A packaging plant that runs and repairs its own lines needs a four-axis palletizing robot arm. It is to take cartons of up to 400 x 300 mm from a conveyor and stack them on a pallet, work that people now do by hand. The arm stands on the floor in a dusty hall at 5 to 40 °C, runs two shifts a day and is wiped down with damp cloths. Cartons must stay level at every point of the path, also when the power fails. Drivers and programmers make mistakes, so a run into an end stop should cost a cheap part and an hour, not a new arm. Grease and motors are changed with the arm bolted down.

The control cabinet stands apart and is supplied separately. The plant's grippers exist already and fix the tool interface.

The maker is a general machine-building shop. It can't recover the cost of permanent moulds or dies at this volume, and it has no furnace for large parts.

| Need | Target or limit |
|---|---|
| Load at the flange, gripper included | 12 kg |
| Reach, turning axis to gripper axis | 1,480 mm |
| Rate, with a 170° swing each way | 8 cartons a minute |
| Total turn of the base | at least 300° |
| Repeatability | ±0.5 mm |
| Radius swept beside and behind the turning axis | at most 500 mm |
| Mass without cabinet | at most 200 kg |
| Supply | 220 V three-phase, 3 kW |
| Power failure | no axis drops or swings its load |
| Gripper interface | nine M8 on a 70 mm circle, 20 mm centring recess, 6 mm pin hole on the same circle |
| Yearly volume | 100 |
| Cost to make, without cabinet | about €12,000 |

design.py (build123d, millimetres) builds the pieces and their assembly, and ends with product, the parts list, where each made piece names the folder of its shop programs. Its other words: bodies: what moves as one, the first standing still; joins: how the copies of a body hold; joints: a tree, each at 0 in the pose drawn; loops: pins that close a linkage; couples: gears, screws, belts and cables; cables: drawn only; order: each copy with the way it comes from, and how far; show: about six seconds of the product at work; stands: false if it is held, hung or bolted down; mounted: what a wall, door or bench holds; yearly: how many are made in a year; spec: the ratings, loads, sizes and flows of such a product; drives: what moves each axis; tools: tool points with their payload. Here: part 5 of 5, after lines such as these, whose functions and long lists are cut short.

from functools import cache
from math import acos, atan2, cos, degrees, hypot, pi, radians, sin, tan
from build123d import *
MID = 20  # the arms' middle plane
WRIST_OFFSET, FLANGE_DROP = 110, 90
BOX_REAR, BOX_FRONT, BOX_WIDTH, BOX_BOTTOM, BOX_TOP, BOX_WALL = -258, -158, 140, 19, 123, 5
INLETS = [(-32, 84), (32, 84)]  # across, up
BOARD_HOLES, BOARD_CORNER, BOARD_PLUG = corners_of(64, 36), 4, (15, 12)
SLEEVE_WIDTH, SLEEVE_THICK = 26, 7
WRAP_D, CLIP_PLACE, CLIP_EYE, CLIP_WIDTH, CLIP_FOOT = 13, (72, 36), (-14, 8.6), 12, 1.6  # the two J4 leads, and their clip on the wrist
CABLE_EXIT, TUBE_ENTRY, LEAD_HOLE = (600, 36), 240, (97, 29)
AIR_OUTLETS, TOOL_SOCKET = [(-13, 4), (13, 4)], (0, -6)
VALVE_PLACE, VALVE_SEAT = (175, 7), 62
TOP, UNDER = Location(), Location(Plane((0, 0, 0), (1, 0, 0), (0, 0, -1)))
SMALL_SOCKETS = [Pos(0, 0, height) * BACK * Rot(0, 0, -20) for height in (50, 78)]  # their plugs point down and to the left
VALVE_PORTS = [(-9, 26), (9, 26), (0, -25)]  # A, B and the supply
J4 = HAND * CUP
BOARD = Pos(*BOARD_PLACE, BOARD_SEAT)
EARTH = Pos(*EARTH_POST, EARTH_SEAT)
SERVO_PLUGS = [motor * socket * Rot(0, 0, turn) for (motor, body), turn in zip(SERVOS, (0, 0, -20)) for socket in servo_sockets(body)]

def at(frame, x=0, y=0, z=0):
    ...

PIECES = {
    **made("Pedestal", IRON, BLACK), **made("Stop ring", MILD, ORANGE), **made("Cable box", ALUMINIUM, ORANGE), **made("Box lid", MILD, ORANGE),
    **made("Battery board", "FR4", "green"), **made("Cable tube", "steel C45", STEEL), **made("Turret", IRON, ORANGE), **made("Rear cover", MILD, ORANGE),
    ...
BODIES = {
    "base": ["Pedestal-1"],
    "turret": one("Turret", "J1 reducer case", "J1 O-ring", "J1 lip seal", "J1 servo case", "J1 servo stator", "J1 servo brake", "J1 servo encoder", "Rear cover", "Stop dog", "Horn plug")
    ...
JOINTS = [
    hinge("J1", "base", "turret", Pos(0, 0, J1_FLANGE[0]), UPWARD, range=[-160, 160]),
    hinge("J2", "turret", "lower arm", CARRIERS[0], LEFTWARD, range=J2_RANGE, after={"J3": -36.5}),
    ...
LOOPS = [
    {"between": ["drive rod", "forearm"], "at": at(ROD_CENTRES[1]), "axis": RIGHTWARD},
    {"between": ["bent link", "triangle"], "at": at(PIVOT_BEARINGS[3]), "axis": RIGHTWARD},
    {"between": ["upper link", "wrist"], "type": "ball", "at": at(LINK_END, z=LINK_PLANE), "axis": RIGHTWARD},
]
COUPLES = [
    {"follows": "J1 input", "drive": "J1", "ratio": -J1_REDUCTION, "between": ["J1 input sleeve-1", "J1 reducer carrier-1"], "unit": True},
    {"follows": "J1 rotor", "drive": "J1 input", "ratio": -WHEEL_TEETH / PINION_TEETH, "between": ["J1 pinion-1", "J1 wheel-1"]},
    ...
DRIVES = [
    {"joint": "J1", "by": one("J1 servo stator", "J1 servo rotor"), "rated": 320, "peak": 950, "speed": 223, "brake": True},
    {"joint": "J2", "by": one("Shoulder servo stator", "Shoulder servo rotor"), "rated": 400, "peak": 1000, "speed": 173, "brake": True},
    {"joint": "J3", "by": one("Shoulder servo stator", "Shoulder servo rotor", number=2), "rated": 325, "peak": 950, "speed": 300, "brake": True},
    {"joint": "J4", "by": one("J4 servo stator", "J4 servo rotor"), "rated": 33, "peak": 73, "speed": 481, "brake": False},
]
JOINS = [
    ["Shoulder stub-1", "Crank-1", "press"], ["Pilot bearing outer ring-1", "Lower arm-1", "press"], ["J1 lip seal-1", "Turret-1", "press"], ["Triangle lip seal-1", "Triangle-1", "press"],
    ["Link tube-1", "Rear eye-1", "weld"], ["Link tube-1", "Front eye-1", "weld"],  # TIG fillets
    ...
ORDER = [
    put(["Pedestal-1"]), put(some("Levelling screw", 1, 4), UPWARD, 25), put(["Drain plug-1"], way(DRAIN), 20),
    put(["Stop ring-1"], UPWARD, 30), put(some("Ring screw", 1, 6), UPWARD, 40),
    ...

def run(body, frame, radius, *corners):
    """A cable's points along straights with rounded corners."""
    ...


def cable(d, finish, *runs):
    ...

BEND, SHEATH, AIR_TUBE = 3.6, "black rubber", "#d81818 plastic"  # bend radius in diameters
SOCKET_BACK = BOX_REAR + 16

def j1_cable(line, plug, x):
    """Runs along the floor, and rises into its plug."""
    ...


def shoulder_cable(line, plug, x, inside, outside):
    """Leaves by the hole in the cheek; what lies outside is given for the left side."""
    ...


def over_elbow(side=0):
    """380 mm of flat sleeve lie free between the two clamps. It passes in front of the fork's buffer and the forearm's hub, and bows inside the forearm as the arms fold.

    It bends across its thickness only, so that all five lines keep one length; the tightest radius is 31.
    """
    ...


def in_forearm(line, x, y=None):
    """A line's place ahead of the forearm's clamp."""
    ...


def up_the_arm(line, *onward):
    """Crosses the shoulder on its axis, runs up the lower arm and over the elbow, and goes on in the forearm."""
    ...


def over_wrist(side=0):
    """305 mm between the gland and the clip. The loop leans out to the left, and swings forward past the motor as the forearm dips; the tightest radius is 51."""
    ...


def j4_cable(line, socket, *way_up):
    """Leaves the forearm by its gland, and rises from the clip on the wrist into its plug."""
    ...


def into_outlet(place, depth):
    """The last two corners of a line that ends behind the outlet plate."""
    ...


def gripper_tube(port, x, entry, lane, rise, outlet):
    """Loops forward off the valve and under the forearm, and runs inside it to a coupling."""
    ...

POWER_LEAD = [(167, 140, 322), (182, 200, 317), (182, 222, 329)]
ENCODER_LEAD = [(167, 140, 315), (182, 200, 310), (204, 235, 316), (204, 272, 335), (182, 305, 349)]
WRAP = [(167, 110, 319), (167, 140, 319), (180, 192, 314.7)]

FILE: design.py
# The cables are screened robot cables for 360 degrees a metre each way. J1 twists them over the free 0.5 m between the clamp in the cable tube's foot and
# the one in the turret: straight up the axis, then over an arch that touches nothing. Elbow and wrist only bend them: the one in a flat sleeve, the other in a wrap, each held at both ends.
# The cabinet holds the breaker, the safety relay and contactors, the four drives and the 24 V supply. A stop button has the drives brake at full
# torque; then the contactors open and the spring brakes close (stop category 1). If the mains fail, the brakes close at once.
# Rail                       Source                       Load                           Driver or input       Cable
# 220 V three-phase, 26 A    1.5 kW drives, 9 A rated     J1, J2 and J3 motors           drives 1 to 3         power socket, 4 x 1.5 mm2 with earth, 8 mm
# 220 V three-phase, 8.4 A   400 W drive, 2.8 A rated     J4 motor                       drive 4               power socket, 4 x 0.5 mm2 with earth, 6 mm
# 24 V, 3 x 0.6 A            cabinet supply               J1, J2 and J3 brakes           brake relays          one pair in each motor's power cable
# 5 V, 4 x 0.15 A            each drive                   encoders, thermal protectors   serial encoder ports  signal socket, three screened pairs, 6 and 5 mm
# 3.6 V, 0.4 mA              cell on the battery board    encoders' turn counters        fuse, diode, 100 ohm  4 mm lead, spliced in at the signal socket
# Earth                      power socket's first pin     cable box and pedestal         earth screw           green and yellow, 2.5 mm2; each motor has its own core
# 24 V, 0.12 A               cabinet supply               gripper valve                  digital output 1      signal socket, 2 x 0.34 mm2, 4 mm
# 24 V, 0.2 A                cabinet supply               two switches on the gripper    digital inputs 1, 2   signal socket to tool socket, 4 x 0.25 mm2, 4 mm
# Air, 6 bar                 coupling on the cable box    gripper                        5/2 valve             6 mm tube; the gripper brings its own coiled hoses
CABLES = [
    cable(20, "#5c5448 rubber", run("base", TOP, 150, (BOX_REAR - 56, *INLETS[0]), (-390, *INLETS[0]), (-570, -32, 10), (-640, -32, 10))),
    cable(18, "#5c5448 rubber", run("base", TOP, 150, (BOX_REAR - 56, *INLETS[1]), (-345, *INLETS[1]), (-550, 32, 9), (-640, 32, 9))),
    cable(4, SHEATH, run("base", TOP, BEND * 4, at(BOARD, *BOARD_PLUG, 8.6), at(BOARD, *BOARD_PLUG, 44), (SOCKET_BACK, 43, 76))),
    cable(3, "#9cc020 plastic", run("base", TOP, BEND * 3, (SOCKET_BACK, -34, 72), (SOCKET_BACK + 14, -34, 72), at(EARTH, -32, 0, 2.4), at(EARTH, -18, 0, 2.4))),
    j1_cable("J1 power", SERVO_PLUGS[4], 45),
    j1_cable("J1 encoder", SERVO_PLUGS[5], 10),
    shoulder_cable("J2 power", SERVO_PLUGS[0], 10, [(48, -90, 171), (167, -84, 322)], POWER_LEAD),
    shoulder_cable("J2 encoder", SERVO_PLUGS[1], 10, [(60, -80, 170), (167, -72, 315)], ENCODER_LEAD),
    shoulder_cable("J3 power", SERVO_PLUGS[2], 50, [(108, -34, 178), (122, -12, 232), (167, 10, 322)], POWER_LEAD),
    shoulder_cable("J3 encoder", SERVO_PLUGS[3], 55, [(106, -22, 178), (125, -2, 230), (167, 22, 315)], ENCODER_LEAD),
    *[cable(16, "black plastic", run("turret", TOP, BEND * 16, *[(x, side * y, z) for x, y, z in WRAP])) for side in (-1, 1)],
    j4_cable("J4 power", SMALL_SOCKETS[0]),
    j4_cable("J4 encoder", SMALL_SOCKETS[1], 20),
    cable(WRAP_D, "black plastic", over_wrist()),  # spiral wrap
    cable(SLEEVE_THICK, "black plastic", over_elbow()),
    cable(4, SHEATH, up_the_arm("tool", in_forearm("tool", 228), in_forearm("tool", 256, 27), *into_outlet(TOOL_SOCKET, 22))),
    cable(4, SHEATH, up_the_arm("valve", in_forearm("valve", 228), (228, 36, 47), (*LEAD_HOLE, 43), (*LEAD_HOLE, VALVE_SEAT + 10), (VALVE_PLACE[0] - 60, LEAD_HOLE[1], VALVE_SEAT + 10))),
    # The valve's supply hangs forward of it, where the lower arm doesn't come when the arms fold
    cable(6, AIR_TUBE, up_the_arm("air", in_forearm("air", TUBE_ENTRY - 5), (TUBE_ENTRY - 5, -40, MID - 4), (VALVE_PLACE[0], -40, VALVE_SEAT + 9), at(Pos(*VALVE_PLACE, VALVE_SEAT + 9), *VALVE_PORTS[2]))),
    gripper_tube(VALVE_PORTS[0], 211, TUBE_ENTRY - 1, MID + 5.5, 18, into_outlet(AIR_OUTLETS[1], 36)),
    gripper_tube(VALVE_PORTS[1], 228, TUBE_ENTRY + 5, MID - 1, 9, into_outlet(AIR_OUTLETS[0], 27)),
    *[cable(1, "white plastic", run("turret", plug, 0, (0, 14, 8), (0, 14.5, 64))) for plug in SERVO_PLUGS[:4]],
]

product = {
    "name": "Four-axis palletizing robot arm",
    "yearly": 100,
    "pieces": PIECES,
    "bodies": BODIES,
    "joins": JOINS,
    "joints": JOINTS,
    "loops": LOOPS,
    "couples": COUPLES,
    "drives": DRIVES,
    "tools": [{"on": "Tool flange-1", "at": at(J4, z=-FLANGE_DROP), "payload_kg": 12}],
    "cables": CABLES,
    "order": ORDER,
    "show": [
        {"move": {"J1": -45, "J2": 62, "J3": -52}, "seconds": 1.3},
        {"move": {"J2": 30, "J3": -8}, "seconds": 0.8},
        {"move": {"J1": 125, "J4": 90}, "seconds": 1.4},
        {"move": {"J2": 80, "J3": -62}, "seconds": 1},
        {"move": {"J2": 25, "J3": -10}, "seconds": 0.9},
        {"move": {"J1": 0, "J2": 0, "J3": 0, "J4": 0}, "seconds": 1.1},
    ],
    "stands": False,
    "mounted": ["Pedestal-1"],
    "spec": {"grams": 165000, "volts": 220, "watts": 3000, "mates": [["Tool flange-1", "PCD 70"]]},
}
